**Product**
A 12 kW gantry fibre laser cutter that runs on tracks on the floor, for heavy plate.

**Who needs it and why**
Plate shops that run their own machines and pay for their own repairs. They cut full mill plates and want no second clamping.

**Goals**
- Cut plates 2,500 mm wide and 9,000 mm long, edge to edge.
- Head lift of at least 120 mm.
- 80 m/min and 0.8 g on both long axes.
- While cutting: within 0.1 mm in a metre, repeating within 0.05 mm.
- A worn drive changed, and play taken up, with hand tools and the gantry on its track.

**Must fit**
- The buyer's slat table: 2,800 mm wide, standing free, slat tips adjustable from 550 to 650 mm above the floor. It can stand off-centre.
- Bay of 15.5 x 5 m, including all travel. Nothing above 2,000 mm, as plates pass over by crane.
- Existing floor slab: at most 7,000 kg with footings.
- Cutting head with hoses: 8 kg.
- Laser fibre, 10 mm thick: bend radius at least 200 mm where it moves, 115 mm where it is held.
- 400 V three-phase, cutting gas at 25 bar, water at 5 bar. Cabinet, source and chiller stand apart.

**Environment and safety**
- Unheated hall, 5 to 40 °C, two shifts, metal dust and spatter.
- Class 4 laser; the site provides a screened area.
- A person who steps between the tracks ahead of the moving gantry must not be struck, even if the power fails.

**Volume and maker**
- 100 machines a year.
- The maker is a machine-tool builder with machining, grinding, sheet-metal, welding, heat-treatment, coating and assembly shops. Its suppliers cover castings, forgings, extrusions, mouldings, plastics, rubber, electronics and motion parts.

The designer's answer:

**From plate length to track length**

The trucks are 1,050 mm long with a 40 mm buffer at each end. Each limit switch trips about 200 mm before its buffer. A 9,000 mm cut therefore needs 9,000 + 1,050 + 80 + 406 = 10,536 mm of track. I build the track from 1,700 mm modules: six give 10,200 mm, which is too short, so there are seven, 11,900 mm. That leaves 10,364 mm between the limits.

Across, the saddle travels 2,600 mm between switches. With its 280 mm hood and 30 mm of overrun at each end it sweeps 2,940 mm. A gauge of 3,550 mm leaves 3,380 mm between the end covers. The cut's middle lies 200 mm right of the beam's middle, so the table stands off-centre too, with 82 mm to the right truck.

**Wheels, not profile guides, on the long axis**

Profile guides would need nearly 24 m of machined seat on site-laid footings, and their blocks would run in slag dust. Wheels on a plain steel blade accept both. Each truck has two 120 mm wheels, each on two 6205 bearings. The gantry weighs about 740 kg, so a wheel carries some 2 kN at rest. At 0.8 g a truck's whole load can tip onto one wheel, about 4.5 kN with the saddle at that end. On the 44 mm blade that presses with 0.418 x √(4,500 x 210,000 / (44 x 60)) = 250 MPa, which is low for hardened steel.

Side rollers grip both faces of each blade. At 0.8 g a truck also wants to tip: I estimate 1.4 kN m against 1.05 kN m held by its weight, still to be tested. Two rollers under each rack hold it down.

**A track that can be levelled**

Each blade is C45, 44 x 99 mm, on a 90 x 20 mm base, with three feet to a module. Between feet 790 mm apart, 2 kN bends it by less than 0.03 mm. A 16 mm dowel lines up each joint. Four jack screws level each foot plate before it is grouted.

The concrete plinths are 180 x 340 mm and weigh 1,750 kg each. At 300 mm wide they would weigh 2,900 kg each and break the floor limit.

**Two drives, one master side**

One drive would have to start 740 kg from one edge: 740 x 7.85 x 1.775 m = 10.3 kN m of twist. On side rollers 560 mm apart that is 18 kN. So each truck has its own drive, on its own rack.

With the saddle at one end, 0.8 g asks 3.2 kN of the nearer drive, and its rotor adds about 0.6 kN. A 2 kW servo of 9.55 N m, a 7:1 reducer and a 63.66 mm pinion give 9.55 x 7 x 0.95 / 0.0318 = 2.0 kN rated and 6.0 kN peak. At 3,000 rpm the gantry runs 86 m/min.

The right truck is the master. The left one carries the beam on short cross guides that float 11 mm each way. Over 35 K the aluminium beam grows 2.9 mm, more than the floor under it; held rigidly, that would load the side rollers.

**Beam in one extruded section**

A welded steel beam of equal stiffness weighs about the same, but needs its flange, guide pads and rack rib welded on and stress-relieved. One 6063-T6 section holds them all. The press must handle a circle of about 410 mm. Feet, guide seats and rack seat carry 0.5 mm of stock and are ground true after straightening.

The 80 kg saddle sags the beam by less than 0.1 mm at mid-span, which the head's height sensor follows. At 0.8 g along the track the beam bows about 0.25 mm. Full acceleration is therefore for moves between cuts; contours need less.

**Saddle and head slide**

A ball screw loses on the cross axis: a 32 mm screw 3 m long whips near 500 rpm, and 80 m/min at 32 mm lead needs 2,500. I use the same pinion on a rack along the beam's top. A 1 kW servo gives 664 N rated and 1,990 N peak; 80 kg at 0.8 g needs 630 N. Two size 25 guides carry the saddle.

The head slide is short and must not drop, so a 16 x 10 ball screw and a braked 400 W servo suit it: 718 N rated against 150 N of weight. Its stroke is 135 mm. The saddle's plates are aluminium, to keep the moving mass down.

**Getting the fibre to the head**

The fibre passes through three cable chains. It lies in the outer lane of each, at radii of 327, 201 and 172 mm. The last misses the 200 mm limit, to keep the arch over the head small. That chain must take the saddle chain's 190 mm bend, which lays the fibre at 190 + 12 = 202 mm; the arch grows by 60 mm in depth and 30 mm in height, and the held bend below it, which that would tighten to 91 mm, must be laid anew at 115 mm or more, its room under the hood still to be checked. Where the fibre is held, it never turns tighter than 116 mm.

The long chain slides in troughs on seven posts. Its bend runs 1.5 m past the rear end of the track, which the bay allows. Four floor trays carry its lower run, up to 13,310 mm. Three would end with the track, and once the gantry's centre passed 9,035 mm the run would lie on bare floor.

**Stopping before a person**

Light curtains stand on arms ahead of and behind the trucks, 570 mm in front of the saddle's nose and 475 mm in front of the trucks' buffers. From 1.33 m/s at 0.8 g the gantry runs 113 mm, plus 40 mm for 30 ms of response. If the power fails, each 15 N m brake holds 15 x 7 / 0.0318 = 3.3 kN, and the gantry stops in about 200 mm.

**Keeping dust out**

Sprung bronze scrapers clean the blade ahead of the wheels. Bellows cover the beam's guides, and a strip covers their lower edge. A pump oils the pinions and the saddle's guides. Circuit boards sit in IP65 boxes.

**Making a hundred a year**

- Trucks: laser-cut S235 plate, welded, then reamed in line, so that welding cannot spoil the axle bores.
- Blades: sawn, drilled, induction hardened, then ground.
- Rail clips: 84 a machine, 8,400 a year, which justifies investment casting.
- Covers and hoods: cut and folded sheet.
- Side panels: vacuum-formed ABS, with sloping flanks that release from the tool.
- Bought: servos, reducers, racks, guides, chains, head, curtains and valves.

**Assembly and service**

Feet are levelled first, then rails, racks and stops go on. The trucks follow with their drives, then the beam, saddle, head, lines and covers. A jack screw sets each track drive's backlash. The drive slides out sideways once its cover and the jack screw's bar are off. On the left truck a curtain lead crosses its way; on the right the fibre, hoses and cables rise there and must first be moved aside. The side rollers are set through a hatch and a window. Wheels and scrapers come out downward, so for those the hold-down rollers come off and the truck is jacked up.

**Check against the brief**

- Plate 2,500 x 9,000 mm: met, 2,600 x 10,364 mm between limits.
- Lift 120 mm: met, 135 mm.
- 80 m/min and 0.8 g: met by the drives' figures; the hold against tipping is to be tested.
- Accuracy and repeatability: to be tested; for a cold or hot hall see below.
- Drive change and play on the track: play is met by the jack screws, and the drive change by the layout on the left. On the right truck and in the saddle more lines stand near the drive, so the change there is to be tested.
- Table: met for width. The nozzle reaches down to 613 mm and the curtains' windows start at 627 mm, so the plate's top must lie between. A thickness change of more than 14 mm means resetting the table. The buyer has yet to be asked whether that will do; if not, the head must reach lower.
- Bay: met, 13.9 x 4.4 m, 1.72 m high, or 1.75 m with the head chain's wider bend.
- Floor load: met by estimate, 6,000 kg.
- Head of 8 kg: met, 718 N rated against the 150 N of the slide with its head.
- Fibre radius: missed in the head's chain, 172 mm; met in the long chain, 327 mm. The saddle's chain, 201 mm, and the tightest held bend, 116 mm, have only 1 mm in hand, and the head's wider chain will have 2 mm, so all three are to be tested with the fibre laid in.
- Supplies: 400 V met; gas and water lines to be pressure tested.
- Hall temperature: the float takes up the beam's growth. Across the tracks, 17.5 K from mid-range, aluminium outgrows a steel plate by 17.5 x 0.011 = 0.19 mm in a metre, which alone would miss the 0.1 mm. A temperature probe on the beam's back, at the middle of the cut, therefore lets the controller correct the X axis, by a table measured on the machine along the whole stroke: the racks are steel, so part of that growth can open their joints in steps. Where the beam is 2 K off the probe's reading, aluminium's full growth counts, and 2 x 0.023 = 0.05 mm in a metre is left, half of what is allowed. Accuracy from 5 to 40 °C is to be tested. Two shifts in dust: to be tested.
- Person between the tracks: met by calculation for anyone who stands still as a curtain reaches them, 0.2 m of the 0.475 m to the trucks' buffers; to be proved on the machine. Missed for someone who walks toward the gantry: at the 1.6 m/s of ISO 13855 they come 0.21 x 1.6 = 0.34 m nearer while it stops without power, 0.54 m in all before any allowance for reach. The curtains' arms must be made longer before release. Missed by the curtains for someone who crouches below their 627 mm or climbs in behind one. Outside the tracks only the site's screen protects. Its gates therefore open from outside only with keys taken from the stop circuit, one for each person who goes in, so that nothing moves until all are back. From inside they open without a key, and that stops the machine. The key box, which stands outside the screen, and the gate locks come with the machine. The site fits them, and each gate's stop is to be proved there before the first cut. Someone who follows another in without a key is still unseen. That hazard stays open: the stop circuit needs a reset button inside the screen, pressed after a search of the tracks, before anything can restart.

**A tight fibre**

The head chain's wider bend, with the held bend below it, is not yet in the model that follows. Both must be in before release.

design.py (build123d, millimetres) builds the pieces and their assembly, and ends with product, the parts list, where each made piece names the folder of its shop programs. Its other words: bodies: what moves as one, the first standing still; joins: how the copies of a body hold; joints: a tree, each at 0 in the pose drawn; flexible: thin and springy; stops: copies that meet at the end of a range; couples: gears, screws, belts and cables; cables: drawn only; order: each copy with the way it comes from, and how far; show: about six seconds of the product at work; stands: false if it is held, hung or bolted down; mounted: what a wall, door or bench holds; set: formed after fitting; slings: cloth or cord fast to two bodies; yearly: how many are made in a year; spec: the ratings, loads, sizes and flows of such a product; drives: what moves each axis; tools: tool points with their payload. Part 1 of 5:

FILE: design.py
"""Ground-rail gantry fibre laser cutter, 12 kW: two tracks, a wheeled gantry, a cross saddle and a head slide."""

import functools
import math
from collections import defaultdict, namedtuple
from contextlib import contextmanager

from build123d import *


# ---------------------------------------------------------------- axes
GAUGE = 3550
GANTRY_AT = 2235  # truck centre from the front end of the track
SADDLE_AT = 245  # saddle centre from the middle of the beam
X_STROKE, X_MID, X_OVER = 2600, 200, 30  # the cut between the switches, its middle on the beam, and the run on to each buffer
Z_STROKE, Z_ABOVE, Z_OVER = 135, 25, 5  # likewise; the head stands 25 below the top of its stroke
FOCUS = 6  # each way

MODULE, MODULES = 1700, 7
TRACK = MODULE * MODULES
PLINTH_W, PLINTH_H, PLINTH_OVER = 180, 340, 20
FOOT_W, FOOT_L, FOOT_T, FOOT_IN = 170, 80, 15, 60
FOOT_YS = [k * MODULE + y for k in range(MODULES) for y in (FOOT_IN, MODULE / 2, MODULE - FOOT_IN)]
ANCHORS, ANCHOR_HOLE = [(-62, 0), (62, 0)], 20  # the holes leave 4 each way for the sleeves of the site
ANCHOR_L, ANCHOR_DEEP = 150, 92  # the studs are screwed down until the hold-down rollers pass over them
LEVELLERS, LEVELLER_L = [(x, y) for x in (-68, 68) for y in (-30, 30)], 30  # the anchors pull between them, so a jacked plate stays level
# A clip is a lever from its heel to its toe: of the nut's 15 kN, 6.4 press on the base, whatever the bar's thickness.
CLIP_H, CLIP_W, CLIP_HEEL, CLIP_TOE, CLIP_RELIEF, CLIP_SLOT = 30, 34, (15, 23), (-30, -21), 2, 8
BASE_W, BASE_T, BASE_L = 90, 20, MODULE - 1  # only the ground ends of the blades butt
BASE_SCREWS = [500 * (k - 1.5) for k in range(4)]  # from below, so that no weld draws the ground blade
BLADE_T, BLADE_H, BLADE_STOCK = 44, 99, 0.5  # ground from 45 x 100 flat
BLADE_HARD = 17  # depth of the hardened head, where wheels and side rollers run
JOINT_DOWEL, JOINT_DOWEL_Z = (16, 40), 47  # lines each blade up with the next
BLADE_Z = PLINTH_H + FOOT_T + BASE_T
RAIL_TOP = BLADE_Z + BLADE_H
RACK_L, RACK_W, RACK_H = 1020, 24, 22  # module 2 helical; RACK_H reaches the pitch line
RACK_PITCH, RACK_INSET, RACK_Z = 340, 40, 60  # each pitch of the blade has a screw 40 from either end and a dowel hole between; their height
RACKS, RACK_THREAD, RACK_DOWEL = 11, 13, (8, 55)
RACK_HOLES = [k * RACK_PITCH + end * (RACK_PITCH / 2 - RACK_INSET) for k in (-1, 0, 1) for end in (-1, 1)]
RACK_DOWELS = (-RACK_PITCH, RACK_PITCH)  # they fix height and pitch, and take the drive's 6.4 kN in shear
BLADE_DOWELS = [RACK_PITCH * (k + 0.5) for k in range(MODULE // RACK_PITCH)]
BLADE_HOLES = [y + end * (RACK_PITCH / 2 - RACK_INSET) for y in BLADE_DOWELS for end in (-1, 1)]
# A stop and its two M12 screws of class 12.9 hold 50 kN; a runaway at full speed gives each buffer 330 J and about 40 kN.
STOP_W, STOP_T, STOP_Z, STOP_HOLES, STOP_SUNK, STOP_EYE = 50, 35, (-30, 160), (22, 72), 13, (9, 144)
TRACK_CAM, TRACK_CAM_Y, TRACK_CAM_TOP = (20, 420, 60), 230, 75

# ---------------------------------------------------------------- cable ways on the floor
WAY_X = 2050
POST_PITCH, POSTS = 850, 7
POST_YS = [1835 + POST_PITCH * k for k in range(POSTS)]
POST_H, POST_TUBE, POST_WALL, POST_FOOT, POST_T = 300, 60, 3, 140, 6
POST_HEAD, GUSSET = (120, 80), (35, 150)
# The long chain is a gliding one: where more than 3.5 m of its upper run is free, that run sags into the troughs and slides there.
TROUGH_W, TROUGH_H, TROUGH_T, TROUGH_FLARE, TROUGH_L = 136, 40, 3, 20, 2 * POST_PITCH
TROUGH_SCREWS, TROUGH_SCREW_IN, RAMP_L, RAMP_SLOPE = (-45, 45), 20, 250, 20
TRAY_H, TRAY_L, TRAY_Y, TRAYS = 80, 1400, 7710, 4  # the last one lies behind the track, under the chain's bend
STAND_Y, STAND_L, STAND_W, STAND_H, STAND_T = 7200, 500, 200, 130, 6
SOCKETS = [(36 * k, 50) for k in range(-2, 3)]  # four servos and the control cable
COUPLINGS = [(36 * k, 100) for k in (-2, -1, 1, 2)]  # water out and back, nitrogen, oxygen
FIBRE_GLAND, FIBRE_SLOT = (0, 100), 20.4  # open to the top edge: the fibre is laid in with its plug on
EARTH_AT = {"stand": (18, 24), "beam": (-130, 110), "saddle": (95, -100), "slide": (48, 128)}  # an M6 stud of its own on each link
LUG_T, LUG_L = 2, 22

# ---------------------------------------------------------------- cable chains: lengths of the two runs from the middle of the bend
Chain = namedtuple("Chain", "width height radius pitch moving fixed")
Y_CHAIN, Y_BEND = Chain(120, 66, 315, 86, 5980, 870), 8510
X_CHAIN, X_BEND, X_CHAIN_V = Chain(100, 40, 190, 47, 720, 720), -510, 100
Z_CHAIN, Z_BEND = Chain(70, 40, 160, 47, 130, 85), (-235, 420)
FIBRE_D, FIBRE_HOOD_R, FIBRE_DROP_X = 10, 125, 114
# each line's lane in a chain: across it, and out of its loop; the lines are tied to combs in the chains' end links
IN_Y = {"left Y": (-43, 12), "X": (-22, 12), "Z": (0, -12), "control": (22, 12), "right Y": (43, 12),
        "water out": (-43, -12), "water back": (-22, -12), "fibre": (0, 12), "nitrogen": (22, -12), "oxygen": (43, -12), "earth": (-32, -1)}
IN_X = {"control": (-36, 9), "X": (-20, 9), "Z": (-5, 9), "oil": (8, 9), "earth": (20, 9), "fibre": (42, 11),
        "water out": (-34, -9), "water back": (-18, -9), "nitrogen": (0, -9), "oxygen": (17, -9)}
IN_Z = {"water out": (-27, 0), "water back": (-15, 0), "fibre": (5, 12), "gas": (18, -2), "focus": (29, 8), "sensor": (29, -8), "earth": (-6, -10)}
CHAIN_WALL, CHAIN_END, CHAIN_SCREWS = 1.2, 18, (-25, 25)  # the links are drawn as one thin hollow band

# ---------------------------------------------------------------- end truck: u outward from the blade, v along the track, h above the blade
TRUCK_W, TRUCK_L, TRUCK_H, TRUCK_LOW = 170, 1050, 255, -7
SIDE_T, TOP_T, WEB_T = 15, 20, 10
INSIDE = TRUCK_W / 2 - SIDE_T
SIDE_V = TRUCK_L / 2 - WEB_T
SKIRT_CUT = (-220, 190, 22)
WHEEL_D, WHEEL_W, WHEEL_VS = 120, 60, (-425, 425)
WHEEL_WEB_D = 46
BEARING_BORE, BEARING_D, BEARING_W = 25, 52, 15  # 6205
WHEEL_SEAT = BEARING_D - 0.03  # P7
AXLE_D, AXLE_L, SPACER_D, SPACER_BORE = BEARING_BORE - 0.02, TRUCK_W - 0.4, 31, BEARING_BORE + 0.3
SIDE_SPACER_L = INSIDE - WHEEL_W / 2 - 0.1
INNER_CAP_D, OUTER_CAP_D, CAP_T, CAP_CIRCLE = 115, 80, 8, 92
PORT, PORT_D, PORT_CAP_D, PORT_SCREWS = (-247, 208), 50, 84, (-33, 33)
HATCH, HATCH_SIZE, HATCH_OPENING, HATCH_SCREWS = (270, 60), (160, 75), (116, 66), (-71, 71)
ROLLER_WINDOW = (-295, -170), (25, 100)  # under the cover: a spanner reaches the front rollers' nuts with the truck on its rail
DECK = (3, 23)  # heights of the roller blocks and the drive seat
BLOCK_V, BLOCK_L, BLOCK_SCREWS = 300, 90, (-30, 30)
ROLLER_D, ROLLER_W, ROLLER_COLLAR, ROLLER_V, PRELOAD = 35, 18, 20, -20, 0.03  # cam follower KRE 35
ROLLER_U = (BLADE_T + ROLLER_D) / 2 - PRELOAD  # set by the eccentric collars
# At 0.8 g, with the thrust of the helical teeth, 1440 N m tip a truck that its weight holds with 1050: two rollers under the rack keep it down.
HOLD_D, HOLD_W, HOLD_STUD, HOLD_VS = 22, 12, 10, (-150, 360)  # cam follower KR 22; the rear one leaves the rack only beyond the limit switch
HOLD_H = RACK_Z - BLADE_H - (RACK_W + HOLD_D) / 2 + PRELOAD  # set in the hanger's screw holes
HANGER_T, HANGER_FOOT, HANGER_NECK, HANGER_TOP, HANGER_SCREWS = 20, (41, 59), 48, 38, (5, 27)
Y_SWITCH = (-33, 28)
BUFFER, BUFFER_H, BUFFER_SCREWS, BUFFER_BASE = (50, 40, 40), 22, (-14, 14), 4
# A bronze leaf inside each truck end presses its lip on the blade with 15 N, ahead of the wheel.
SCRAPER_W, SCRAPER_T, SCRAPER_REACH, SCRAPER_KNEE, SCRAPER_SET, SCRAPER_BAR = 60, 0.6, 25, 10, 2, (16, 6)
BAY_V, BAY_L = 130, 200  # the drive's bay in the truck
SEAT_U, SEAT_NOTCH = (-20, 150), (12, 124)
TRUCK_GROMMET, WEB_GROMMET = (-230, 150), (50, 150)
SIDE_PORT_D, WEB_PORT_D, ARM_PORT_D, BEAM_PORT_D, BUSH_WALL = 30, 22, 11, 60, 2  # cable holes with rubber bushes
RISER_V, RISER_H = (-285, 25), 40
BEAM_BOLTS = [(u, v) for u in (-50, 50) for v in (-245, 10)]
BEAM_DOWELS = [(0, -245), (0, 10)]
DOWELS = {"Dowel": (10, 80), "Float dowel": (10, 30), "Rack dowel": RACK_DOWEL, "Joint dowel": JOINT_DOWEL}
# The right truck is the master. The left one follows its own blade, and carries the beam on two short ball guides that run across the track:
# 11 each way take up the gauge's error and the beam's growth (0.8 for 10 K), with some 30 N on the rollers.
FLOAT_VS, FLOAT_BLOCKS, FLOAT_SUNK = (-205, -30), (-34.5, 34.5), 6

# ---------------------------------------------------------------- rack drives
Servo = namedtuple("Servo", "flange plate pilot circle screw shaft reach length")
Reducer = namedtuple("Reducer", "size pilot circle screw collar length")
Y_MOTOR = Servo(130, 12, 110, 145, 8, 22, 50, 235)  # 2 kW with brake, 130 flange
X_MOTOR = Servo(80, 8, 70, 90, 6, 19, 35, 145)  # 1 kW, 80 flange
Z_MOTOR = Servo(60, 6, 50, 70, 5, 14, 30, 130)  # 400 W with brake, 60 flange
Y_REDUCER = Reducer(120, 80, 100, 8, 29, 150)
X_REDUCER = Reducer(90, 60, 80, 6, 15, 115)
REDUCTION, REDUCER_THREAD = 7, 18
TOOTH_PITCH, PINION_TEETH, FELT_TEETH = 20 / 3, 30, 21
PINION_R, FELT_R = (teeth * TOOTH_PITCH / (2 * math.pi) for teeth in (PINION_TEETH, FELT_TEETH))
# The pinion is bolted to the reducer's output flange: eight M6 of class 12.9 hold 370 N m by friction, and the Y drive's peak is 190.
PINION_W, PINION_PILOT, PINION_CIRCLE, PINION_SUNK, COLLAR_D, COLLAR_THREAD = 26, (20, 8), 38, 7, 50, 13
PINION_SCREWS = [(PINION_CIRCLE / 2 * math.cos(k * math.pi / 4), PINION_CIRCLE / 2 * math.sin(k * math.pi / 4)) for k in range(8)]
PINION_U = BLADE_T / 2 + RACK_H + PINION_R
Y_PLATE_U, Y_PLATE_L, Y_PLATE_T = (25, 145), 196, 20
Y_PLATE_BOLTS = [(u, v) for u in (45, 118) for v in (-81, 81)]
GUARD_X, GUARD_W, GUARD_FLANGE, GUARD_DEEP, GUARD_LIP = (-28, 72), 90, 21, 42, (82, 30)  # from the pinion's axis and the plate's underside
GUARD_SCREWS = [(24, -56), (24, 56)]
JACK_BAR, JACK_SCREWS, JACK_DROP, JACK_LOW, JACK_GAP = (184, 40, 10), (-81, 81), 9, -7, 5

# ---------------------------------------------------------------- light curtains
ARM_L, ARM_LOW, ARM_W, ARM_T, ARM_FOOT_T = 475, 12, 35, 4, 8
ARM_H, ARM_MID = TRUCK_H - ARM_LOW, (TRUCK_H + ARM_LOW) / 2
ARM_SCREW_U, ARM_SCREWS, ARM_CABLE_U, ARM_CABLE = 64, (-58, 58), 62, 100
MAST_L, MAST_TOP, MAST_WALL = 80, 590, 3
MAST_V, MAST_U = TRUCK_L / 2 + ARM_L + MAST_L / 2, (TRUCK_W - ARM_W) / 2
CURTAIN, CURTAIN_WINDOW, CURTAIN_MID = (45, 44, 450), (2, 30, 408), 357
CURTAIN_SCREWS, CURTAIN_GRIP, CURTAIN_CABLE = (-212, 212), 14, -180
CURTAIN_PORT_D, CURTAIN_SLEEVE = 25, (10, 6)  # each bar has a moulded lead, whose M12 plug passes this hole and is mated at the post's open foot
RIVET_NUT_D, RIVET_NUT_L, RIVET_NUT_HEAD = 7, 12, 1  # M5

# ---------------------------------------------------------------- end covers, in the truck's sizes
SHEET = 2
COVER_V, COVER_H, COVER_R = (-300, 240), (5, 695), 40
COVER_U = {-1: 332, 1: 417}  # the right cover is wider: the long chain's lines enter it
VENT_D, VENT_IN, VENT_PITCH, VENT_COUNT, VENT_LOW = 6, 50, (14, 18), (4, 33), 50
BEAM_OPENING, TRAY_OPENING, CHAIN_NOTCH = (-290, -10, 682), (170, 625), (8, 167, 110)
BRACKET, BRACKET_VS, BRACKET_H, BRACKET_SCREWS, BRACKET_HOLE = (40, 5, 120), (-298, 233), 175, (-45, 45), 25
BUTTON_IN, BUTTON_V, BUTTON_HOLE = 42, -48, 22.3  # IEC 60947 push button hole
PANEL_SHEET, PANEL_T, PANEL_H = 3, 2.8, 684  # the sheet thins as it is formed
BOSS_X, BOSS_R, BOSS_TAIL, BOSS_LOW, BOSS_SLOPE, BOSS_DRAFT = -5, 160, 245, 6, 0.075, 30
DISH_R, DISH_FLOOR, DISH_DRAFT, BADGE_D, BADGE_T = 112, 3, 16, 210, 3
Y_ARM_V, Y_ARM_W, Y_ARM_T, Y_ARM_DROP, Y_ARM_SCREWS = 335, 80, 8, 95, [(-22, -70), (22, -70), (0, -35)]
Y_ARM_TONGUE = 700  # carries the chain's first links, so that its end screws only pull

# ---------------------------------------------------------------- beam: x along it, v as on the truck, z from its underside
BEAM_L = GAUGE + TRUCK_W
BEAM_Z = RAIL_TOP + TRUCK_H + RISER_H
FLANGE_V, FLANGE_T = (-288, 25), 20
BEAM_V, BEAM_H, BEAM_WALL, BEAM_DECK, PAD_Z, PAD_V = (-200, -5), 290, 8, 10, 300, -205
Guide = namedtuple("Guide", "width height length pitch screw sunk block_w block_l block_h holes thread buffer")
X_GUIDE = Guide(23, 22, 2980, 60, 6, 9, 48, 84, 40, (35, 35), 8, 36)  # size 25
Z_GUIDE = Guide(20, 17.5, 400, 60, 5, 8.5, 44, 78, 30, (36, 32), 6, 24)  # size 20
FLOAT_GUIDE = Guide(20, 15.5, 160, 60, 5, 8.5, 42, 68, 28, (32, 32), 7.5, 0)  # size 20, low profile
FLOAT_T = RISER_H - FLOAT_GUIDE.block_h
# The extrusion is straightened under the press to 0.1 a metre, and its feet, guide seats and rack seat are then cut true to 0.03: on the slideway grinder, as no mill is long enough
BEAM_STOCK, BEAM_FOOT_L, SHOULDER_H, RELIEF_R, LEDGE_W = 0.5, 180, 4.5, 2, 16  # the pinion's teeth clear the ledge by 4
TOP_GUIDE_V, FRONT_GUIDE_Z, X_BLOCKS = -170, 90, (-80, 80)
RIB_V, X_RACKS = (-110, -95), [X_MID + k * RACK_L for k in (-1, 0, 1)]
X_PINION_V = RIB_V[1] + RACK_H + PINION_R
# The leading X switch meets its cam 220 before the limit and holds the drive to 500 mm/s; the limit is both switches on, and a stop then takes 21 of the 30 left.
BEAM_CAM, BEAM_CAM_V, BEAM_CAM_SCREWS = (260, 20, 25), -131, (-110, 110)
STRIP, STRIP_T, STRIP_L = 30, 3, 3400
STRIP_HOLE, STRIP_SCREWS = 18, [550 * k for k in range(-3, 4)]
END_PLATE_T, END_SCREWS, END_PORT = 6, [(-170, 290), (-90, 290), (-195, 90), (5, 10)], (-48, 70)
BEAM_TRAY_L, BEAM_TRAY_V, BEAM_TRAY_Z, BEAM_TRAY_LEG = 1680, 160, 255, 40
BEAM_TRAY_SCREWS, BEAM_TRAY_DROP, BEAM_TRAY_XS = [480 * (k - 1.5) for k in range(4)], 25, (-841, 841)
PROBE_Z, PROBE_TAB, PROBE_L, PROBE_LEAD = BEAM_TRAY_Z + 13, 2, 23, 4  # the temperature probe, on the beam's back wall over the tray; its lead leaves 23 from the screw, 4 off the wall
BELLOWS_V, BELLOWS_Z, FOLD_DEPTH, FOLDS, CLOTH = (-284, -15), (35, 378), 40, {-1: 42, 1: 36}, 1.2
BELLOWS_SCREWS = [(-264, 90), (-264, 290), (-130, 352), (-50, 352)]
GANTRY_BOARD, GANTRY_BOARD_AT, SADDLE_BOARD, SADDLE_BOARD_AT = (140, 90), (-150, 215), (100, 80), (0, -150)
BOARD_T, BOARD_EDGE, PILLAR_H, PILLAR_STUD = 1.6, 6, 12, 8
GANTRY_BOX, SADDLE_BOX, BOX_WALL, BOX_H, BOX_LID_H, BOX_EDGE = (180, 120), (130, 100), 2, 45, 15, 7  # keep metal dust, oil and water off the boards
GANTRY_PLUGS = {"control": (-25, 4), "relayed": (32, 4), "saddle": (32, 30), "right stop": (-48, 30), "left stop": (-27, 30), "pump": (-8, 30),
                "curtain 1": (-50, -30), "curtain 2": (-32, -30), "curtain 3": (-12, -30), "curtain 4": (9, -30), "switch 1": (31, -30), "switch 2": (49, -30), "probe": (52, 4)}
SADDLE_PLUGS = {"supply": (-16, 29), "valves": (22, 29), "focus": (36, 12), "sensor": (39, -8),
                "switch 1": (-31, -29), "switch 2": (-15, -29), "switch 3": (1, -29), "switch 4": (17, -29)}
GANTRY_LEADS = {"control": 12, "saddle": 10, "right stop": 6, "left stop": 6, "pump": 6, **{f"curtain {k}": 5 for k in (1, 2, 3, 4)}, "switch 1": 4, "switch 2": 4, "probe": 4}
SADDLE_LEADS = {"supply": 10, "valves": 6, "focus": 6, "sensor": 6, **{f"switch {k}": 4 for k in (1, 2, 3, 4)}}
# The pump hangs behind the beam's left end: its tank is seen and filled through the notch in the cover's lid.
PUMP_AT, PUMP_SCREWS, PUMP_FOOT, PUMP_MOTOR, PUMP_OUTLETS, PUMP_FILLER = (-1760, 195), (-85, 85), 4, (64, -12, 60), (46, 85), (112, -50)

# ---------------------------------------------------------------- saddle: x from its middle, v as on the truck, z from the top of the upper blocks
SADDLE_Z = PAD_Z + X_GUIDE.block_h  # above the beam's underside
SADDLE_W = 276
FACE_V, FACE_Z = (-280, PAD_V - X_GUIDE.block_h), (-282, 220)  # the front plate
DECK_V, DECK_T, DECK_NOTCH = 12, 20, (92, -88)  # the top plate
CHANNEL_W, CHANNEL_D = 70, 15
DECK_SCREWS = (-115, -50, 50, 115)
SUNK = {"M6": 7, "front blocks": 17, "deck": 10, "Z blocks": 8}  # depths of the counterbores
CHEEK_T, CHEEK_TOP, CHEEK_BACK, CHEEK_STEP = 15, 270, 205, 130
CHEEK_X = (SADDLE_W - CHEEK_T) / 2
CHEEK_FRONT_SCREWS, CHEEK_FOOT_SCREWS, CHEEK_BACK_SCREWS = (70, 190), (-200, -20), (155, 235)
CHEEK_WINDOWS = [(-115, 145, 170, 160), (100, 200, 120, 70)]
X_DRIVE_X, X_PLATE_W, X_PLATE_V, X_PLATE_T = -46, 150, (-85, DECK_V - JACK_GAP), 12  # the drive stands to the left of the fibre
X_PLATE_BOLTS = [(x, v) for x in (-62, 62) for v in (-70, -18)]
X_SWITCHES, Z_SWITCH_X, SWITCH_L = (-110, 110), -47, 70
SWITCH_GAP, Z_SWITCH_GAP = 2, 1  # a 4 mm switch surely sees steel at 3.2 and aluminium at 1.3; each is set on its thread
SHELF_V, SHELF_T, SHELF_SCREWS = (35, CHEEK_BACK), 5, (44, 185)
CHAIN_PAD = (30, 80, 20)  # lifts the X chain's end, so that its bend clears the shelf at the left buffer
VALVES, VALVES_AT, VALVE_SCREWS, VALVE_PITCH, VALVE_PORT_Z = (90, 46, 70), (25, 180), (-30, 30), 30, 15
FIBRE_WINDOW = (48, 40)  # in the shelf; the fibre's plug passes it
BOW_BAND, BOW_REACH, BOW_NECK, BOW_FLANGE, BOW_SCREWS, BOW_TIES = 12, 110, (10, 85), 22, (25, 70), range(190, 330, 33)
OIL_BLOCK, OIL_BLOCK_AT, OIL_BLOCK_SCREWS, OIL_PORTS, OIL_HOLE = (80, 16, 20), (75, -211), (-35, 35), [10 * k - 25 for k in range(6)], (16, -222)
BRIDGE_V, BRIDGE_SCREW_V, BRIDGE_TOP, BRIDGE_T = -140, -126, 372, 3  # holds the fixed end of the Z chain
HOOD_V, HOOD_TOP, HOOD_LEG, HOOD_LOW, HOOD_STEP = (-345, CHEEK_BACK), 380, (-290, -295), 42, (25, 125)
HOOD_WINDOW, HOOD_FLANGE, HOOD_LID_V = (38, 162, 268, 347), 22, -318
HOOD_SCREWS, HOOD_LID_SCREWS = [(-222, 100), (-222, 240), (182, 195)], (-295, -120, -80, 185)
HOOD_LID_SEAM = -100  # the lid parts at the Z chain, and comes off with the lines in place
NOSE_V, NOSE_BACK, NOSE_Z, NOSE_R, NOSE_HALF_ANGLE, NOSE_CORNER = -470, -320, (-295, 435), 340, 20, 20
NOSE_SCREWS = [(-333, z) for z in (-260, 40, 340)]
NOSE_WINDOW, SHELL_CUT, SHELL_T = (-2.5, 14.5, -98, 25), (-3, 30, -50, 42), 1.5  # from and to in degrees round the curve, height, slope

# ---------------------------------------------------------------- head slide, in the saddle's sizes
Z_GUIDE_XS, Z_GUIDE_MID, Z_BLOCKS = (-80, 80), -21, (-35, 78)
SLIDE_W, SLIDE_T, SLIDE_Z = 210, 15, (-220, 150)
SLIDE_V = FACE_V[0] - Z_GUIDE.block_h
SUPPORT_W, SUPPORT_AXIS, SUPPORT_H, SUPPORT_SHOULDER, SUPPORT_BOSS, SUPPORT_PITCH = 60, 25, 43, 32.5, 34, 46  # BK 12 and BF 12
SCREW_V = FACE_V[0] + CHANNEL_D - SUPPORT_AXIS
FIXED_SUPPORT, FLOATING_SUPPORT = (128, 153), (-170, -150)
SUPPORT_SCREWS = {FIXED_SUPPORT: [sum(FIXED_SUPPORT) / 2 + z for z in (-6.5, 6.5)], FLOATING_SUPPORT: [sum(FLOATING_SUPPORT) / 2]}
SUPPORT_SPOTS = [(x, z) for x in (-SUPPORT_PITCH / 2, SUPPORT_PITCH / 2) for heights in SUPPORT_SCREWS.values() for z in heights]
LOCK_NUT, LOCK_THREAD = (19, 19, 8), 14  # M12 x 1: the slide's weight hangs on it
SCREW_D, SCREW_LEAD, SCREW_TOP, COUPLING = 16, 10, 196, (178, 218)
NUT_BLOCK, NUT_Z, NUT_D, NUT_FLANGE, NUT_CIRCLE, NUT_BLOCK_SCREWS = (60, 40, 40), 45, 28, 10, 38, [(-23, 20), (23, 20)]
MOTOR_PLATE_W, MOTOR_PLATE_V, MOTOR_PLATE_T, MOTOR_PLATE_SCREWS = 110, -322, 15, [(-45, -262), (45, -262)]
RISER_SCREWS, RISER_STEP = [(-25, 130), (25, 130)], (110, 280, 345)  # the bracket that lifts the Z chain
NOZZLE_Z, HEAD_V, HEAD_W = -386, -395, 110
HEAD_SCREWS = [(x, z) for x in (-62, 62) for z in (196, 286)]
# heights in the cutting head, from the tip of its nozzle
HEAD_LOW, HEAD_TOP, PORT_TOP, SOCKET_TOP, PLUG_TOP, WATER_LOW = 137, 366, 384, 466, 566, 190
BEAM_BORE, LENS_D, LENS_RIM, COLLIMATOR_Z, FOCUS_LENS_Z = 34, 38, 10, 370, 241
CARRIER, WINDOW, DRAWER = (60, 226, 266), (37, 156, 163), (70, 150, 168)  # width, from, to
HEAD_PORTS = {"water out": (-44, -18), "water back": (-44, 18), "gas": (44, -25), "focus": (44, 5)}
PLUG_D, PLUG_PORTS, PLUG_NIPPLE = 34, (518, 482), 30  # the fibre's plug is cooled ahead of the head, in the same circuit
AMPLIFIER, AMPLIFIER_Z, SENSOR_D = (18, 40), (215, 265), 84  # the height sensor's amplifier drives the guard of its short lead

Y_RANGE = (TRUCK_L / 2 + BUFFER[1] - GANTRY_AT, TRACK - TRUCK_L / 2 - BUFFER[1] - GANTRY_AT)
X_RANGE = tuple(X_MID + end * (X_STROKE / 2 + X_OVER) - SADDLE_AT for end in (-1, 1))
Z_RANGE = (Z_ABOVE - Z_STROKE - Z_OVER, Z_ABOVE + Z_OVER)
BEAM_CAM_XS = [X_MID + end * (X_STROKE / 2 - X_SWITCHES[1] + BEAM_CAM[0] / 2) for end in (-1, 1)]
Z_SWITCHES = [(Z_SWITCH_X, SLIDE_Z[1] + Z_ABOVE - drop) for drop in (Z_STROKE, 0)]  # they see the top edge of the slide plate
Y_SWITCH_H = TRACK_CAM_TOP + SWITCH_GAP - BLADE_H
X_SWITCH_Z = BEAM_H + BEAM_CAM[2] + SWITCH_GAP - SADDLE_Z

# ---------------------------------------------------------------- threads
PITCH = {3: 0.5, 4: 0.7, 5: 0.8, 6: 1, 8: 1.25, 10: 1.5, 12: 1.75}
CLEAR = {3: 3.4, 4: 4.5, 5: 5.5, 6: 6.6, 8: 9, 10: 11, 12: 13.5}
COUNTERBORE = {5: 9.5, 6: 11, 8: 14, 12: 20}
CAP_HEAD = {4: (7, 3), 5: (8.5, 4), 6: (10, 5), 8: (13, 6), 10: (16, 8), 12: (18, 10)}  # ISO 4762: head, key
BUTTON_HEAD = {3: (5.7, 1.65, 2), 4: (7.6, 2.2, 2.5), 5: (9.5, 2.75, 3), 6: (10.5, 3.3, 4), 8: (14, 4.4, 5), 10: (17.5, 5.5, 6)}  # ISO 7380: head, height, key
HEXAGON = {5: (8, 4.7, 3.5), 8: (13, 6.8, 5.3), 10: (16, 8.4, 6.4), 12: (18, 10.8, 7.5), 16: (24, 14.8, 10)}  # flats, nut, bolt head
WASHER = {8: (8.4, 16, 1.6), 10: (10.5, 20, 2)}  # ISO 7089: bore, outside, thickness
FLANGE_NUT = (12, 26, 12)  # DIN 6923: thread, flange, height
CLINCH = {4: (5.4, 7.9), 5: (6.4, 8.7)}  # self-clinching nuts: hole, body
LEAD_IN = 0.5  # chamfer on fitted bores
SUNK_HEAD = 2.24  # ISO 10642, times the thread

UP, DOWN, RIGHT, LEFT, BACK, FRONT = (0, 0, 1), (0, 0, -1), (1, 0, 0), (-1, 0, 0), (0, 1, 0), (0, -1, 0)
SIDES = (-1, 1)
CUT = Mode.SUBTRACT
UNDER, OVER = (Align.CENTER, Align.CENTER, Align.MAX), (Align.CENTER, Align.CENTER, Align.MIN)
ACROSS_Y = Plane((0, 0, 0), RIGHT, FRONT)  # sketches in x and z


# ================================================================ features
def seat(spot, way=UP):
    """A place on a face whose outward normal is way."""
    return Plane(origin=spot, z_dir=way).location


def block(xs, ys, zs, mode=Mode.ADD):
    with Locations(tuple((a + b) / 2 for a, b in (xs, ys, zs))):
        Box(*(abs(b - a) for a, b in (xs, ys, zs)), mode=mode)


def boss(d, spots, way, height):
    with Locations(*[seat(spot, way) for spot in spots]):
        Cylinder(d / 2, height, align=OVER)


def drill(d, spots, way, depth):
    with Locations(*[seat(spot, way) for spot in spots]):
        Cylinder(d / 2, depth, align=UNDER, mode=CUT)


def sink(spots, way, depth):
    return [Vector(spot) - Vector(way) * depth for spot in spots]


def within(place, spots):
    return [(place * Pos(spot)).position for spot in spots]


def tap(size, spots, way, depth):
    """A blind thread, drilled three pitches deeper."""
    core, deep = round(size - PITCH[size] + 0.01, 1), depth + 3 * PITCH[size]
    drill(core, spots, way, deep)
    with Locations(*[seat(spot, way) for spot in sink(spots, way, deep)]):
        Cone(0, core / 2, 0.3 * core, align=UNDER, mode=CUT)
    drill(size, spots, way, depth)


def counterbore(size, spots, way, depth, sunk):
    drill(CLEAR[size], spots, way, depth)
    drill(COUNTERBORE[size], spots, way, sunk)


def countersink(size, spots, way, depth):
    drill(CLEAR[size], spots, way, depth)
    with Locations(*[seat(spot, way) for spot in spots]):
        Cone(0, SUNK_HEAD * size / 2, SUNK_HEAD * size / 2, align=UNDER, mode=CUT)


def seat_bore(d, spots, way, depth):
    """A fitted through hole with a lead-in at each end."""
    drill(d, spots, way, depth)
    with Locations(*[seat(spot, way) for spot in spots], *[seat(spot, -Vector(way)) for spot in sink(spots, way, depth)]):
        Cone(d / 2 - LEAD_IN, d / 2 + LEAD_IN, 2 * LEAD_IN, align=UNDER, mode=CUT)


def dowel_hole(d, spots, way, depth):
    """A blind reamed hole with a lead-in."""
    core = d - 0.5
    drill(d, spots, way, depth)
    with Locations(*[seat(spot, way) for spot in spots]):
        Cone(d / 2 - LEAD_IN, d / 2 + LEAD_IN, 2 * LEAD_IN, align=UNDER, mode=CUT)
    with Locations(*[seat(spot, way) for spot in sink(spots, way, depth)]):
        Cone(0, core / 2, 0.3 * core, align=UNDER, mode=CUT)


def turned(*outline, mode=Mode.ADD):
    """Revolves corners (diameter, z) about the z axis."""
    with BuildSketch(ACROSS_Y, mode=Mode.PRIVATE) as section:
        Polygon(*[(d / 2, z) for d, z in outline], align=None)
    revolve(section.sketch, Axis.Z, mode=mode)


def stepped(*steps, mode=Mode.ADD):
    """A shaft or bore along z from steps (diameter, from, to)."""
    turned((0, steps[0][1]), *[(d, z) for d, *ends in steps for z in ends], (0, steps[-1][2]), mode=mode)


def folded(plane, line, thickness, radius):
    """The section of a bent sheet whose middle follows line; radius is the inside of its bends."""
    points = [Vector(*point) for point in line]
    runs = [(b - a).normalized() for a, b in zip(points, points[1:])]
    lefts = [Vector(-run.Y, run.X) * thickness / 2 for run in runs]
    shifts = [lefts[0], *[(a + b) / (1 + a.normalized().dot(b.normalized())) for a, b in zip(lefts, lefts[1:])], lefts[-1]]
    with BuildSketch(plane, mode=Mode.PRIVATE) as section:
        corners = [p + s for p, s in zip(points, shifts)] + [p - s for p, s in zip(points, shifts)][::-1]
        Polygon(*[(corner.X, corner.Y) for corner in corners], align=None)
        for point, shift, before, after in zip(points[1:], shifts[1:], runs, runs[1:]):
            inward = shift * math.copysign(1, before.cross(after).Z)
            fillet(section.vertices().sort_by_distance(point + inward)[0], radius)
            fillet(section.vertices().sort_by_distance(point - inward)[0], radius + thickness)
    return section.sketch


def square_of(circle):
    """Four holes at 45 degrees on a bolt circle."""
    half = circle / math.sqrt(8)
    return [(x, y) for x in (-half, half) for y in (-half, half)]


def about(size, middle=0):
    return middle - size / 2, middle + size / 2


def corners_of(size, edge=BOARD_EDGE):
    return [(sx * (size[0] / 2 - edge), sy * (size[1] / 2 - edge)) for sx in SIDES for sy in SIDES]


def rail_holes(guide):
    count = int(guide.length // guide.pitch) + 1
    return [guide.pitch * (k - (count - 1) / 2) for k in range(count)]


def block_holes(guide):
    """Along and across the rail."""
    return [(a, b) for a in about(guide.holes[0]) for b in about(guide.holes[1])]


# ================================================================ track
def make_plinth():
    with BuildPart() as plinth:
        block(about(PLINTH_W), (-PLINTH_OVER, TRACK + PLINTH_OVER), (0, PLINTH_H))
        drill(12, [(x, foot + y, PLINTH_H) for foot in FOOT_YS for x, y in ANCHORS], UP, ANCHOR_DEEP + 5)
    return plinth.part


def make_foot_plate():
    with BuildPart() as plate:
        with BuildSketch():
            RectangleRounded(FOOT_W, FOOT_L, 3)
        extrude(amount=FOOT_T)
        drill(ANCHOR_HOLE, [(x, y, FOOT_T) for x, y in ANCHORS], UP, FOOT_T)
        drill(10, [(x, y, FOOT_T) for x, y in LEVELLERS], UP, FOOT_T)
    return plate.part


def make_rail_clip():
    (heel, back), (tip, toe), flank, throat = CLIP_HEEL, CLIP_TOE, BASE_W / 2 - ANCHORS[1][0], BASE_T + 1
    with BuildPart() as clip:
        with BuildSketch(ACROSS_Y) as section:
            Polygon((flank, CLIP_RELIEF), (heel - CLIP_RELIEF, CLIP_RELIEF), (heel, 0), (back, 0), (back, CLIP_H - 6), (back - 6, CLIP_H), (tip + 8, CLIP_H), (tip, CLIP_H - 6),
                    (tip, BASE_T), (toe, BASE_T), (toe + 1, throat), (flank, throat), align=None)
            fillet(section.vertices().sort_by_distance((flank, throat))[0], 1)
        extrude(amount=CLIP_W / 2, both=True)
        with BuildSketch():
            SlotCenterToCenter(CLIP_SLOT, CLEAR[12])  # the clip slides up to the base, and holds it sideways
        extrude(amount=CLIP_H, mode=CUT)
    return clip.part


def make_rail_base():
    with BuildPart() as base:
        with BuildSketch(ACROSS_Y):
            Rectangle(BASE_W, BASE_T, align=(Align.CENTER, Align.MIN))
        extrude(amount=BASE_L / 2, both=True)
        countersink(10, [(0, y, 0) for y in BASE_SCREWS], DOWN, BASE_T)
    return base.part


def make_rail_blade():
    with BuildPart() as blade:
        with BuildSketch(ACROSS_Y):
            Rectangle(BLADE_T, BLADE_H, align=(Align.CENTER, Align.MIN))
        extrude(amount=MODULE / 2, both=True)
        drill(CLEAR[8], [(-BLADE_T / 2, y - MODULE / 2, RACK_Z) for y in BLADE_HOLES], LEFT, BLADE_T)
        seat_bore(RACK_DOWEL[0], [(-BLADE_T / 2, y - MODULE / 2, RACK_Z) for y in BLADE_DOWELS], LEFT, BLADE_T)
        tap(10, [(0, y, 0) for y in BASE_SCREWS], DOWN, 18)
        for end in SIDES:
            tap(12, [(0, end * MODULE / 2, z) for z in STOP_HOLES], (0, end, 0), 26)
            dowel_hole(JOINT_DOWEL[0], [(0, end * MODULE / 2, JOINT_DOWEL_Z)], (0, end, 0), JOINT_DOWEL[1] / 2 + 2)
    return blade.part


def make_rack():
    with BuildPart() as rack:
        block((0, RACK_H), about(RACK_L), about(RACK_W))  # drawn to its pitch line
        drill(8, [(0, y, 0) for y in RACK_HOLES], LEFT, RACK_THREAD)
        dowel_hole(RACK_DOWEL[0], [(0, y, 0) for y in RACK_DOWELS], LEFT, RACK_THREAD)
    return rack.part


def make_end_stop():
    with BuildPart() as stop:
        with BuildSketch(ACROSS_Y) as outline:
            with Locations((0, sum(STOP_Z) / 2)):
                Rectangle(STOP_W, STOP_Z[1] - STOP_Z[0])
            fillet(outline.vertices().group_by(Axis.Y)[-1], 8)
        extrude(amount=STOP_T)
        counterbore(12, [(0, -STOP_T, z) for z in STOP_HOLES], FRONT, STOP_T, STOP_SUNK)
        drill(STOP_EYE[0], [(0, -STOP_T, STOP_EYE[1])], FRONT, STOP_T)
    return stop.part


def make_track_cam():
    with BuildPart() as cam:
        with Locations((0, 0, TRACK_CAM_TOP)):
            Box(*TRACK_CAM, align=UNDER)
        drill(8, [(TRACK_CAM[0] / 2, y - TRACK_CAM_Y, RACK_Z) for y in BLADE_HOLES[:2]], RIGHT, TRACK_CAM[0])
        drill(18, [(TRACK_CAM[0] / 2, BLADE_HOLES[2] - TRACK_CAM_Y, RACK_Z)], RIGHT, TRACK_CAM[0])  # clears the first rack screw
    return cam.part


# ================================================================ cable ways
def make_post_foot():
    with BuildPart() as foot:
        with BuildSketch():
            RectangleRounded(POST_FOOT, POST_FOOT, 6)
            with GridLocations(POST_FOOT - 36, POST_FOOT - 36, 2, 2):
                Circle(CLEAR[10] / 2, mode=CUT)  # floor anchors
            Circle(4.5, mode=CUT)  # vents the column
        extrude(amount=POST_T)
    return foot.part


def make_post_column():
    with BuildPart() as column:
        with BuildSketch():
            RectangleRounded(POST_TUBE, POST_TUBE, 2 * POST_WALL)
            RectangleRounded(POST_TUBE - 2 * POST_WALL, POST_TUBE - 2 * POST_WALL, POST_WALL, mode=CUT)
        extrude(amount=POST_H - 2 * POST_T)
    return column.part


def make_post_gusset():
    with BuildPart() as gusset:
        with BuildSketch(ACROSS_Y):
            Polygon((6, 0), (GUSSET[0], 0), (GUSSET[0], 8), (6, GUSSET[1]), (0, GUSSET[1]), (0, 6), align=None)
        extrude(amount=POST_T / 2, both=True)
    return gusset.part


def make_post_head():
    with BuildPart() as head:
        with BuildSketch():
            RectangleRounded(*POST_HEAD, 6)
        extrude(amount=POST_T)
        drill(4, [(x, end * TROUGH_SCREW_IN, POST_T) for x in TROUGH_SCREWS for end in SIDES], UP, POST_T)
    return head.part


def channel(height, thick, flare=0):
    half, low = (TROUGH_W - thick) / 2, thick / 2
    rim = half + (height - low) * math.tan(math.radians(flare))
    return folded(ACROSS_Y, [(-rim, height), (-half, low), (half, low), (rim, height)], thick, thick)


TROUGH_SPOTS = [(x, y) for x in TROUGH_SCREWS for y in (TROUGH_SCREW_IN - TROUGH_L / 2, TROUGH_SCREW_IN, TROUGH_L / 2 - TROUGH_SCREW_IN)]


def make_trough():
    with BuildPart() as trough:
        extrude(channel(TROUGH_H, TROUGH_T, TROUGH_FLARE), TROUGH_L / 2 - 0.5, both=True)
        countersink(4, [(x, y, TROUGH_T) for x, y in TROUGH_SPOTS], UP, TROUGH_T)
    return trough.part


def make_trough_ramp():
    """Turned down from the last post, so that the chain meets no edge."""
    half, knee, slope = TROUGH_T / 2, POST_HEAD[1] / 2 + 15, math.radians(RAMP_SLOPE)
    with BuildPart() as ramp:
        extrude(folded(Plane.YZ, [(0.5, half), (knee, half), (knee + RAMP_L * math.cos(slope), half - RAMP_L * math.sin(slope))], TROUGH_T, 5), TROUGH_W / 2, both=True)
        countersink(4, [(x, TROUGH_SCREW_IN, TROUGH_T) for x in TROUGH_SCREWS], UP, TROUGH_T)
    return ramp.part


def make_floor_tray():
    with BuildPart() as tray:
        extrude(channel(TRAY_H, SHEET), TRAY_L / 2 - 1, both=True)
        drill(CLEAR[8], [(0, k * (TRAY_L / 2 - 150), SHEET) for k in (-1, 0, 1)], UP, SHEET)  # floor anchors
    return tray.part


def make_connector_stand():
    half = STAND_T / 2
    with BuildPart() as stand:
        extrude(folded(Plane.YZ, [(half, STAND_H), (half, half), (STAND_L, half)], STAND_T, 8), STAND_W / 2, both=True)
        with BuildSketch(ACROSS_Y):
            with Locations((FIBRE_GLAND[0], STAND_H)):
                SlotCenterToCenter(2 * (STAND_H - FIBRE_GLAND[1]), FIBRE_SLOT, rotation=90)
        extrude(amount=-STAND_T, mode=CUT)
        drill(20, [(x, 0, z) for x, z in SOCKETS], FRONT, STAND_T)
        drill(14, [(x, 0, z) for x, z in COUPLINGS], FRONT, STAND_T)
        drill(6, [(x, 0, z) for x, z in [EARTH_AT["stand"]]], FRONT, STAND_T)
        drill(5, [(x, Y_BEND - Y_CHAIN.fixed + CHAIN_END - STAND_Y, STAND_T) for x in CHAIN_SCREWS], UP, STAND_T)
        drill(CLEAR[10], [(x, y, STAND_T) for x in about(STAND_W - 36) for y in (60, STAND_L - 30)], UP, STAND_T)  # floor anchors
    return stand.part


def panel_fitting(thread, flats, height, bore, reach=10):
    with BuildPart(mode=Mode.PRIVATE) as fitting:
        with BuildSketch():
            RegularPolygon(flats / 2, 6, major_radius=False)
        extrude(amount=6)
        stepped((thread, -reach, 0), (flats - 2, 0, height))
        drill(bore, [(0, 0, height)], UP, height + reach)
    return fitting.part


def make_cable_socket():
    return panel_fitting(20, 25, 28, 15)


def make_hose_coupling():
    return panel_fitting(14, 19, 24, 10.5)


def make_fibre_gland():
    return panel_fitting(20, 27, 20, FIBRE_D + 1, 14)


def make_gland_nut():
    with BuildPart() as nut:
        with BuildSketch():
            RegularPolygon(13.5, 6, major_radius=False)
            Circle(10, mode=CUT)
        extrude(amount=6)
    return nut.part


def make_earth_lug():
    with BuildPart() as lug:
        with BuildSketch():
            Circle(6)
            Rectangle(LUG_L / 2, 7, align=(Align.MIN, Align.CENTER))
            Circle(CLEAR[6] / 2, mode=CUT)
        extrude(amount=LUG_T)
        boss(7, [(10, 0, 4)], RIGHT, LUG_L - 10)  # crimped barrel
    return lug.part


def chain_stations(chain, shift):
    """Places along the chain's middle, a pitch apart; x runs along it and z points out of the loop."""
    bend = math.pi * chain.radius
    length, places = chain.moving + bend + chain.fixed, []
    for k in range(1, int(length / chain.pitch)):
        run = (k + shift) * chain.pitch - chain.moving
        angle = math.degrees(min(max(run, 0), bend) / chain.radius)
        places.append(Rot(0, -angle, 0) * Pos(-min(run, 0) - max(run - bend, 0), 0, chain.radius))
    return places


def chain_band(chain, wall):
    outer, inner = chain.radius + chain.height / 2 - wall, chain.radius - chain.height / 2 + wall
    with BuildSketch(ACROSS_Y, mode=Mode.PRIVATE) as band:
        with BuildLine():
            Polyline((0, outer), (chain.moving, outer), (chain.moving, inner), (0, inner))
            ThreePointArc((0, inner), (-inner, 0), (0, -inner))
            Polyline((0, -inner), (chain.fixed, -inner), (chain.fixed, -outer), (0, -outer))
            ThreePointArc((0, -outer), (-outer, 0), (0, outer))
        make_face()
    return band.sketch


def cable_chain(chain, fixed_on_inside=False):
    """The bend lies about the origin; the moving run is the upper one."""
    half = chain.height / 2
    with BuildPart(mode=Mode.PRIVATE) as links:
        extrude(chain_band(chain, 0), chain.width / 2, both=True)
        extrude(chain_band(chain, CHAIN_WALL), chain.width / 2 - CHAIN_WALL, both=True, mode=CUT)
        for run, z, way in ((chain.moving, chain.radius, 1), (chain.fixed, -chain.radius, -1 if fixed_on_inside else 1)):
            spots = [(run - CHAIN_END, y, z + way * half) for y in CHAIN_SCREWS]
            drill(CLEAR[5], spots, (0, 0, way), chain.height)
            drill(14, spots, (0, 0, way), half)
        with Locations(*[place * Pos(0, 0, side * half) for place in chain_stations(chain, 0) for side in SIDES]):
            Box(2.5, chain.width + 4, chain.height * 0.6, mode=CUT)  # joints between the links
        with Locations(*[place * seat((0, side * chain.width / 2, 0), (0, side, 0)) for place in chain_stations(chain, 0.5) for side in SIDES]):
            Cylinder(chain.height / 7, 1, align=OVER)  # pivots
    return links.part


def make_y_chain():
    return cable_chain(Y_CHAIN)


def make_x_chain():
    return cable_chain(X_CHAIN)


def make_z_chain():
    return cable_chain(Z_CHAIN, fixed_on_inside=True)


# ================================================================ end truck; its plates are cut through, so each serves on both sides
def side_plate(start, end):
    """The features that the side plates share, between two stations."""
    block(about(SIDE_T), (start, end), (TRUCK_LOW, TRUCK_H))
    seat_bore(BEARING_BORE, [(SIDE_T / 2, v, WHEEL_D / 2) for v in WHEEL_VS if start < v < end], RIGHT, SIDE_T)
    screws = [way * BLOCK_V + v for way in SIDES for v in BLOCK_SCREWS]
    drill(CLEAR[8], [(SIDE_T / 2, v, sum(DECK) / 2) for v in screws if start < v < end], RIGHT, SIDE_T)


def make_inner_plate():
    face = SIDE_T / 2
    with BuildPart() as plate:
        side_plate(-SIDE_V, SIDE_V)
        with BuildSketch(Plane.YZ):
            with Locations(((SKIRT_CUT[0] + SKIRT_CUT[1]) / 2, TRUCK_LOW)):
                RectangleRounded(SKIRT_CUT[1] - SKIRT_CUT[0], 2 * (SKIRT_CUT[2] - TRUCK_LOW), 4)
            with Locations(PORT):
                Circle(PORT_D / 2)
            with Locations(HATCH):
                RectangleRounded(*HATCH_OPENING, 8)
        extrude(amount=face, both=True, mode=CUT)
        drill(6, [(face, v + a, WHEEL_D / 2 + b) for v in WHEEL_VS for a, b in square_of(CAP_CIRCLE)], RIGHT, SIDE_T)
        drill(5, [(face, at[0] + v, at[1]) for at, screws in ((PORT, PORT_SCREWS), (HATCH, HATCH_SCREWS)) for v in screws], RIGHT, SIDE_T)
    return plate.part


def make_front_outer_plate():
    with BuildPart() as plate:
        side_plate(-SIDE_V, BAY_V - BAY_L / 2)
        with BuildSketch(Plane.YZ):
            with Locations(tuple(sum(ends) / 2 for ends in ROLLER_WINDOW)):
                RectangleRounded(*[high - low for low, high in ROLLER_WINDOW], 8)
        extrude(amount=SIDE_T / 2, both=True, mode=CUT)
        drill(SIDE_PORT_D, [(SIDE_T / 2, *TRUCK_GROMMET)], RIGHT, SIDE_T)
        drill(8, [(SIDE_T / 2, HOLD_VS[0], h) for h in HANGER_SCREWS], RIGHT, SIDE_T)
        drill(6, [(SIDE_T / 2, BRACKET_VS[0] + BRACKET_HOLE, BRACKET_H + h) for h in BRACKET_SCREWS], RIGHT, SIDE_T)
    return plate.part


def make_rear_outer_plate():
    with BuildPart() as plate:
        side_plate(BAY_V + BAY_L / 2, SIDE_V)
        drill(6, [(SIDE_T / 2, BRACKET_VS[1] + BRACKET_HOLE, BRACKET_H + h) for h in BRACKET_SCREWS], RIGHT, SIDE_T)
        drill(8, [(SIDE_T / 2, Y_ARM_V + v, Y_ARM_H + h) for v, h in Y_ARM_SCREWS], RIGHT, SIDE_T)
        drill(8, [(SIDE_T / 2, HOLD_VS[1], h) for h in HANGER_SCREWS], RIGHT, SIDE_T)
    return plate.part


def make_truck_top():
    with BuildPart() as top:
        with BuildSketch():
            Rectangle(2 * INSIDE, 2 * SIDE_V)
            with Locations((INSIDE, BAY_V)):
                RectangleRounded(2 * INSIDE, BAY_L, 10, mode=CUT)
        extrude(amount=TOP_T / 2, both=True)
        drill(12, [(u, v, TOP_T / 2) for u, v in BEAM_BOLTS], UP, TOP_T)
        seat_bore(10, [(u, v, TOP_T / 2) for u, v in BEAM_DOWELS], UP, TOP_T)
        drill(5, [(u, v, TOP_T / 2) for u in rail_holes(FLOAT_GUIDE) for v in FLOAT_VS], UP, TOP_T)
    return top.part

def make_truck_end():
    with BuildPart() as end:
        block(about(TRUCK_W), about(WEB_T), (5, TRUCK_H))
        drill(8, [(ARM_SCREW_U, -WEB_T / 2, ARM_MID + h) for h in ARM_SCREWS], FRONT, WEB_T)
        drill(CLEAR[6], [(u, -WEB_T / 2, BUFFER_H) for u in BUFFER_SCREWS], FRONT, WEB_T)
        drill(ARM_PORT_D, [(ARM_CABLE_U, -WEB_T / 2, ARM_MID - ARM_CABLE)], FRONT, WEB_T)
    return end.part


def make_bulkhead():
    with BuildPart() as web:
        block(about(2 * INSIDE), about(WEB_T), (DECK[0], TRUCK_H - TOP_T))
        drill(WEB_PORT_D, [(WEB_GROMMET[0], -WEB_T / 2, WEB_GROMMET[1])], FRONT, WEB_T)
    return web.part


def make_drive_seat():
    thick = DECK[1] - DECK[0]
    with BuildPart() as plate:
        with BuildSketch():
            with Locations((sum(SEAT_U) / 2, 0)):
                Rectangle(SEAT_U[1] - SEAT_U[0], BAY_L)
            with Locations((SEAT_U[1], 0)):
                RectangleRounded(2 * (SEAT_U[1] - SEAT_NOTCH[0]), SEAT_NOTCH[1], 10, mode=CUT)
        extrude(amount=thick / 2, both=True)
        drill(CLEAR[12], [(u, v, thick / 2) for u, v in Y_PLATE_BOLTS], UP, thick)  # oversize: the backlash is set here
        tap(8, [(SEAT_U[1], v, JACK_DROP - thick / 2) for v in JACK_SCREWS], RIGHT, 13)
    return plate.part


def make_wheel():
    half = WHEEL_W / 2
    with BuildPart() as wheel:
        with BuildSketch(ACROSS_Y) as section:
            with Locations((WHEEL_D / 4, 0)):
                Rectangle(WHEEL_D / 2, WHEEL_W)
            chamfer(section.vertices().group_by(Axis.X)[-1], 2)
        revolve(axis=Axis.Z)
        stepped((WHEEL_SEAT, -half, BEARING_W - half), (WHEEL_WEB_D, BEARING_W - half, half - BEARING_W), (WHEEL_SEAT, half - BEARING_W, half), mode=CUT)  # 6205 seats
        chamfer([face.inner_wires()[0].edge() for face in wheel.faces().filter_by(Plane.XY).sort_by(SortBy.AREA)[-2:]], 0.8)
    return wheel.part


def make_axle():
    with BuildPart() as axle:
        Cylinder(AXLE_D / 2, AXLE_L)
        chamfer(axle.edges().filter_by(GeomType.CIRCLE), 1)
        for end in SIDES:
            tap(8, [(0, 0, end * AXLE_L / 2)], (0, 0, end), 16)
    return axle.part


def spacer(length):
    with BuildPart(mode=Mode.PRIVATE) as tube:
        with BuildSketch():
            Circle(SPACER_D / 2)
            Circle(SPACER_BORE / 2, mode=CUT)
        extrude(amount=length)
        chamfer(tube.edges().filter_by(GeomType.CIRCLE), 0.5)
    return tube.part


def make_side_spacer():
    return spacer(SIDE_SPACER_L)


def make_middle_spacer():
    return spacer(WHEEL_W - 2 * BEARING_W)


def axle_cap(d):
    Cylinder(d / 2, CAP_T, align=OVER)
    countersink(8, [(0, 0, CAP_T)], UP, CAP_T)


def make_inner_cap():
    with BuildPart() as cap:
        axle_cap(INNER_CAP_D)
        countersink(6, [(x, y, CAP_T) for x, y in square_of(CAP_CIRCLE)], UP, CAP_T)
    return cap.part


def make_outer_cap():
    with BuildPart() as cap:
        axle_cap(OUTER_CAP_D)
    return cap.part


def make_bearing_inner_ring():
    with BuildPart() as ring:
        turned((BEARING_BORE, 0), (33.6, 0), (33.6, BEARING_W), (BEARING_BORE, BEARING_W))
    return ring.part


def make_bearing_outer_ring():
    with BuildPart() as ring:
        turned((33.7, 0), (BEARING_D - 0.6, 0), (BEARING_D, 0.3), (BEARING_D, BEARING_W - 0.3), (BEARING_D - 0.6, BEARING_W), (33.7, BEARING_W))
    return ring.part


def make_port_cap():
    with BuildPart() as cap:
        with BuildSketch():
            Circle(PORT_CAP_D / 2)
            with Locations(*[(x, 0) for x in PORT_SCREWS]):
                Circle(CLEAR[5] / 2, mode=CUT)
        extrude(amount=SHEET)
    return cap.part


def make_hatch():
    with BuildPart() as hatch:
        with BuildSketch():
            RectangleRounded(*HATCH_SIZE, 3)
            with Locations(*[(x, 0) for x in HATCH_SCREWS]):
                Circle(CLEAR[5] / 2, mode=CUT)
        extrude(amount=SHEET)
    return hatch.part


def make_roller_block():
    thick = DECK[1] - DECK[0]
    with BuildPart() as bar:
        Box(2 * INSIDE, BLOCK_L, thick)
        seat_bore(ROLLER_COLLAR, [(side * ROLLER_U, ROLLER_V, thick / 2) for side in SIDES], UP, thick)
        drill(12, [(*Y_SWITCH, thick / 2)], UP, thick)
        for side in SIDES:
            tap(8, [(side * INSIDE, v, 0) for v in BLOCK_SCREWS], (side, 0, 0), 13)
    return bar.part


def make_roller_stud():
    with BuildPart() as stud:
        stepped((27, -ROLLER_W - 2, -ROLLER_W - 0.7), (20, -ROLLER_W - 0.7, -0.6), (27, -0.6, 0), (ROLLER_COLLAR - 0.02, 0, 14), (16, 14, 32))
    return stud.part


def make_roller_ring():
    with BuildPart() as ring:
        turned((20.02, -ROLLER_W - 0.65), (ROLLER_D, -ROLLER_W - 0.65), (ROLLER_D, -0.65), (20.02, -0.65))
    return ring.part


def make_hold_down_stud():
    with BuildPart() as stud:
        stepped((17, -HOLD_W - 1.5, -HOLD_W - 0.7), (14, -HOLD_W - 0.7, -0.6), (17, -0.6, 0), (HOLD_STUD - 0.02, 0, 11), (HOLD_STUD, 11, 23))
    return stud.part


def make_hold_down_ring():
    with BuildPart() as ring:
        turned((14.02, -HOLD_W - 0.65), (HOLD_D, -HOLD_W - 0.65), (HOLD_D, -0.65), (14.02, -0.65))
    return ring.part


def make_roller_hanger():
    (inner, outer), face, low = HANGER_FOOT, TRUCK_W / 2, HOLD_H - HOLD_STUD
    with BuildPart() as hanger:
        with BuildSketch(ACROSS_Y):
            Polygon((inner, low), (outer, low), (outer, low + 22), (face + HANGER_T, low + 47), (face + HANGER_T, HANGER_TOP), (face, HANGER_TOP), (face, TRUCK_LOW - 3),
                    (INSIDE, TRUCK_LOW - 3), (HANGER_NECK, low + 42), (HANGER_NECK, low + 19), (inner, low + 19), align=None)
        extrude(amount=HANGER_T / 2, both=True)
        seat_bore(HOLD_STUD, [(inner, 0, HOLD_H)], LEFT, outer - inner)
        drill(CLEAR[8], [(face + HANGER_T, 0, h) for h in HANGER_SCREWS], RIGHT, HANGER_T)
    return hanger.part


def make_limit_switch():
    with BuildPart() as switch:
        stepped((10.5, 0, 3), (12, 3, SWITCH_L))  # M12 x 1, sensing face at the origin
    return switch.part


def make_truck_buffer():
    with BuildPart() as buffer:
        with BuildSketch():
            RectangleRounded(BUFFER[0], BUFFER[2], 3)
        extrude(amount=BUFFER[1])
        counterbore(6, [(x, 0, BUFFER[1]) for x in BUFFER_SCREWS], UP, BUFFER[1], BUFFER[1] - BUFFER_BASE)
    return buffer.part


def make_scraper():
    """It stands on the blade; y runs from the truck end's inner face toward the wheel."""
    half, top = SCRAPER_T / 2, BUFFER_H + SCRAPER_BAR[0] / 2
    with BuildPart() as leaf:
        extrude(folded(Plane.YZ, [(half, top), (half, SCRAPER_KNEE), (SCRAPER_REACH, SCRAPER_KNEE), (SCRAPER_REACH, 0)], SCRAPER_T, 2 * SCRAPER_T), SCRAPER_W / 2, both=True)
        drill(CLEAR[6], [(x, 0, BUFFER_H) for x in BUFFER_SCREWS], FRONT, SCRAPER_T)
    return leaf.part


def make_scraper_bar():
    with BuildPart() as bar:
        Box(SCRAPER_W, *SCRAPER_BAR, align=OVER)
        drill(6, [(x, 0, 0) for x in BUFFER_SCREWS], DOWN, SCRAPER_BAR[1])
    return bar.part
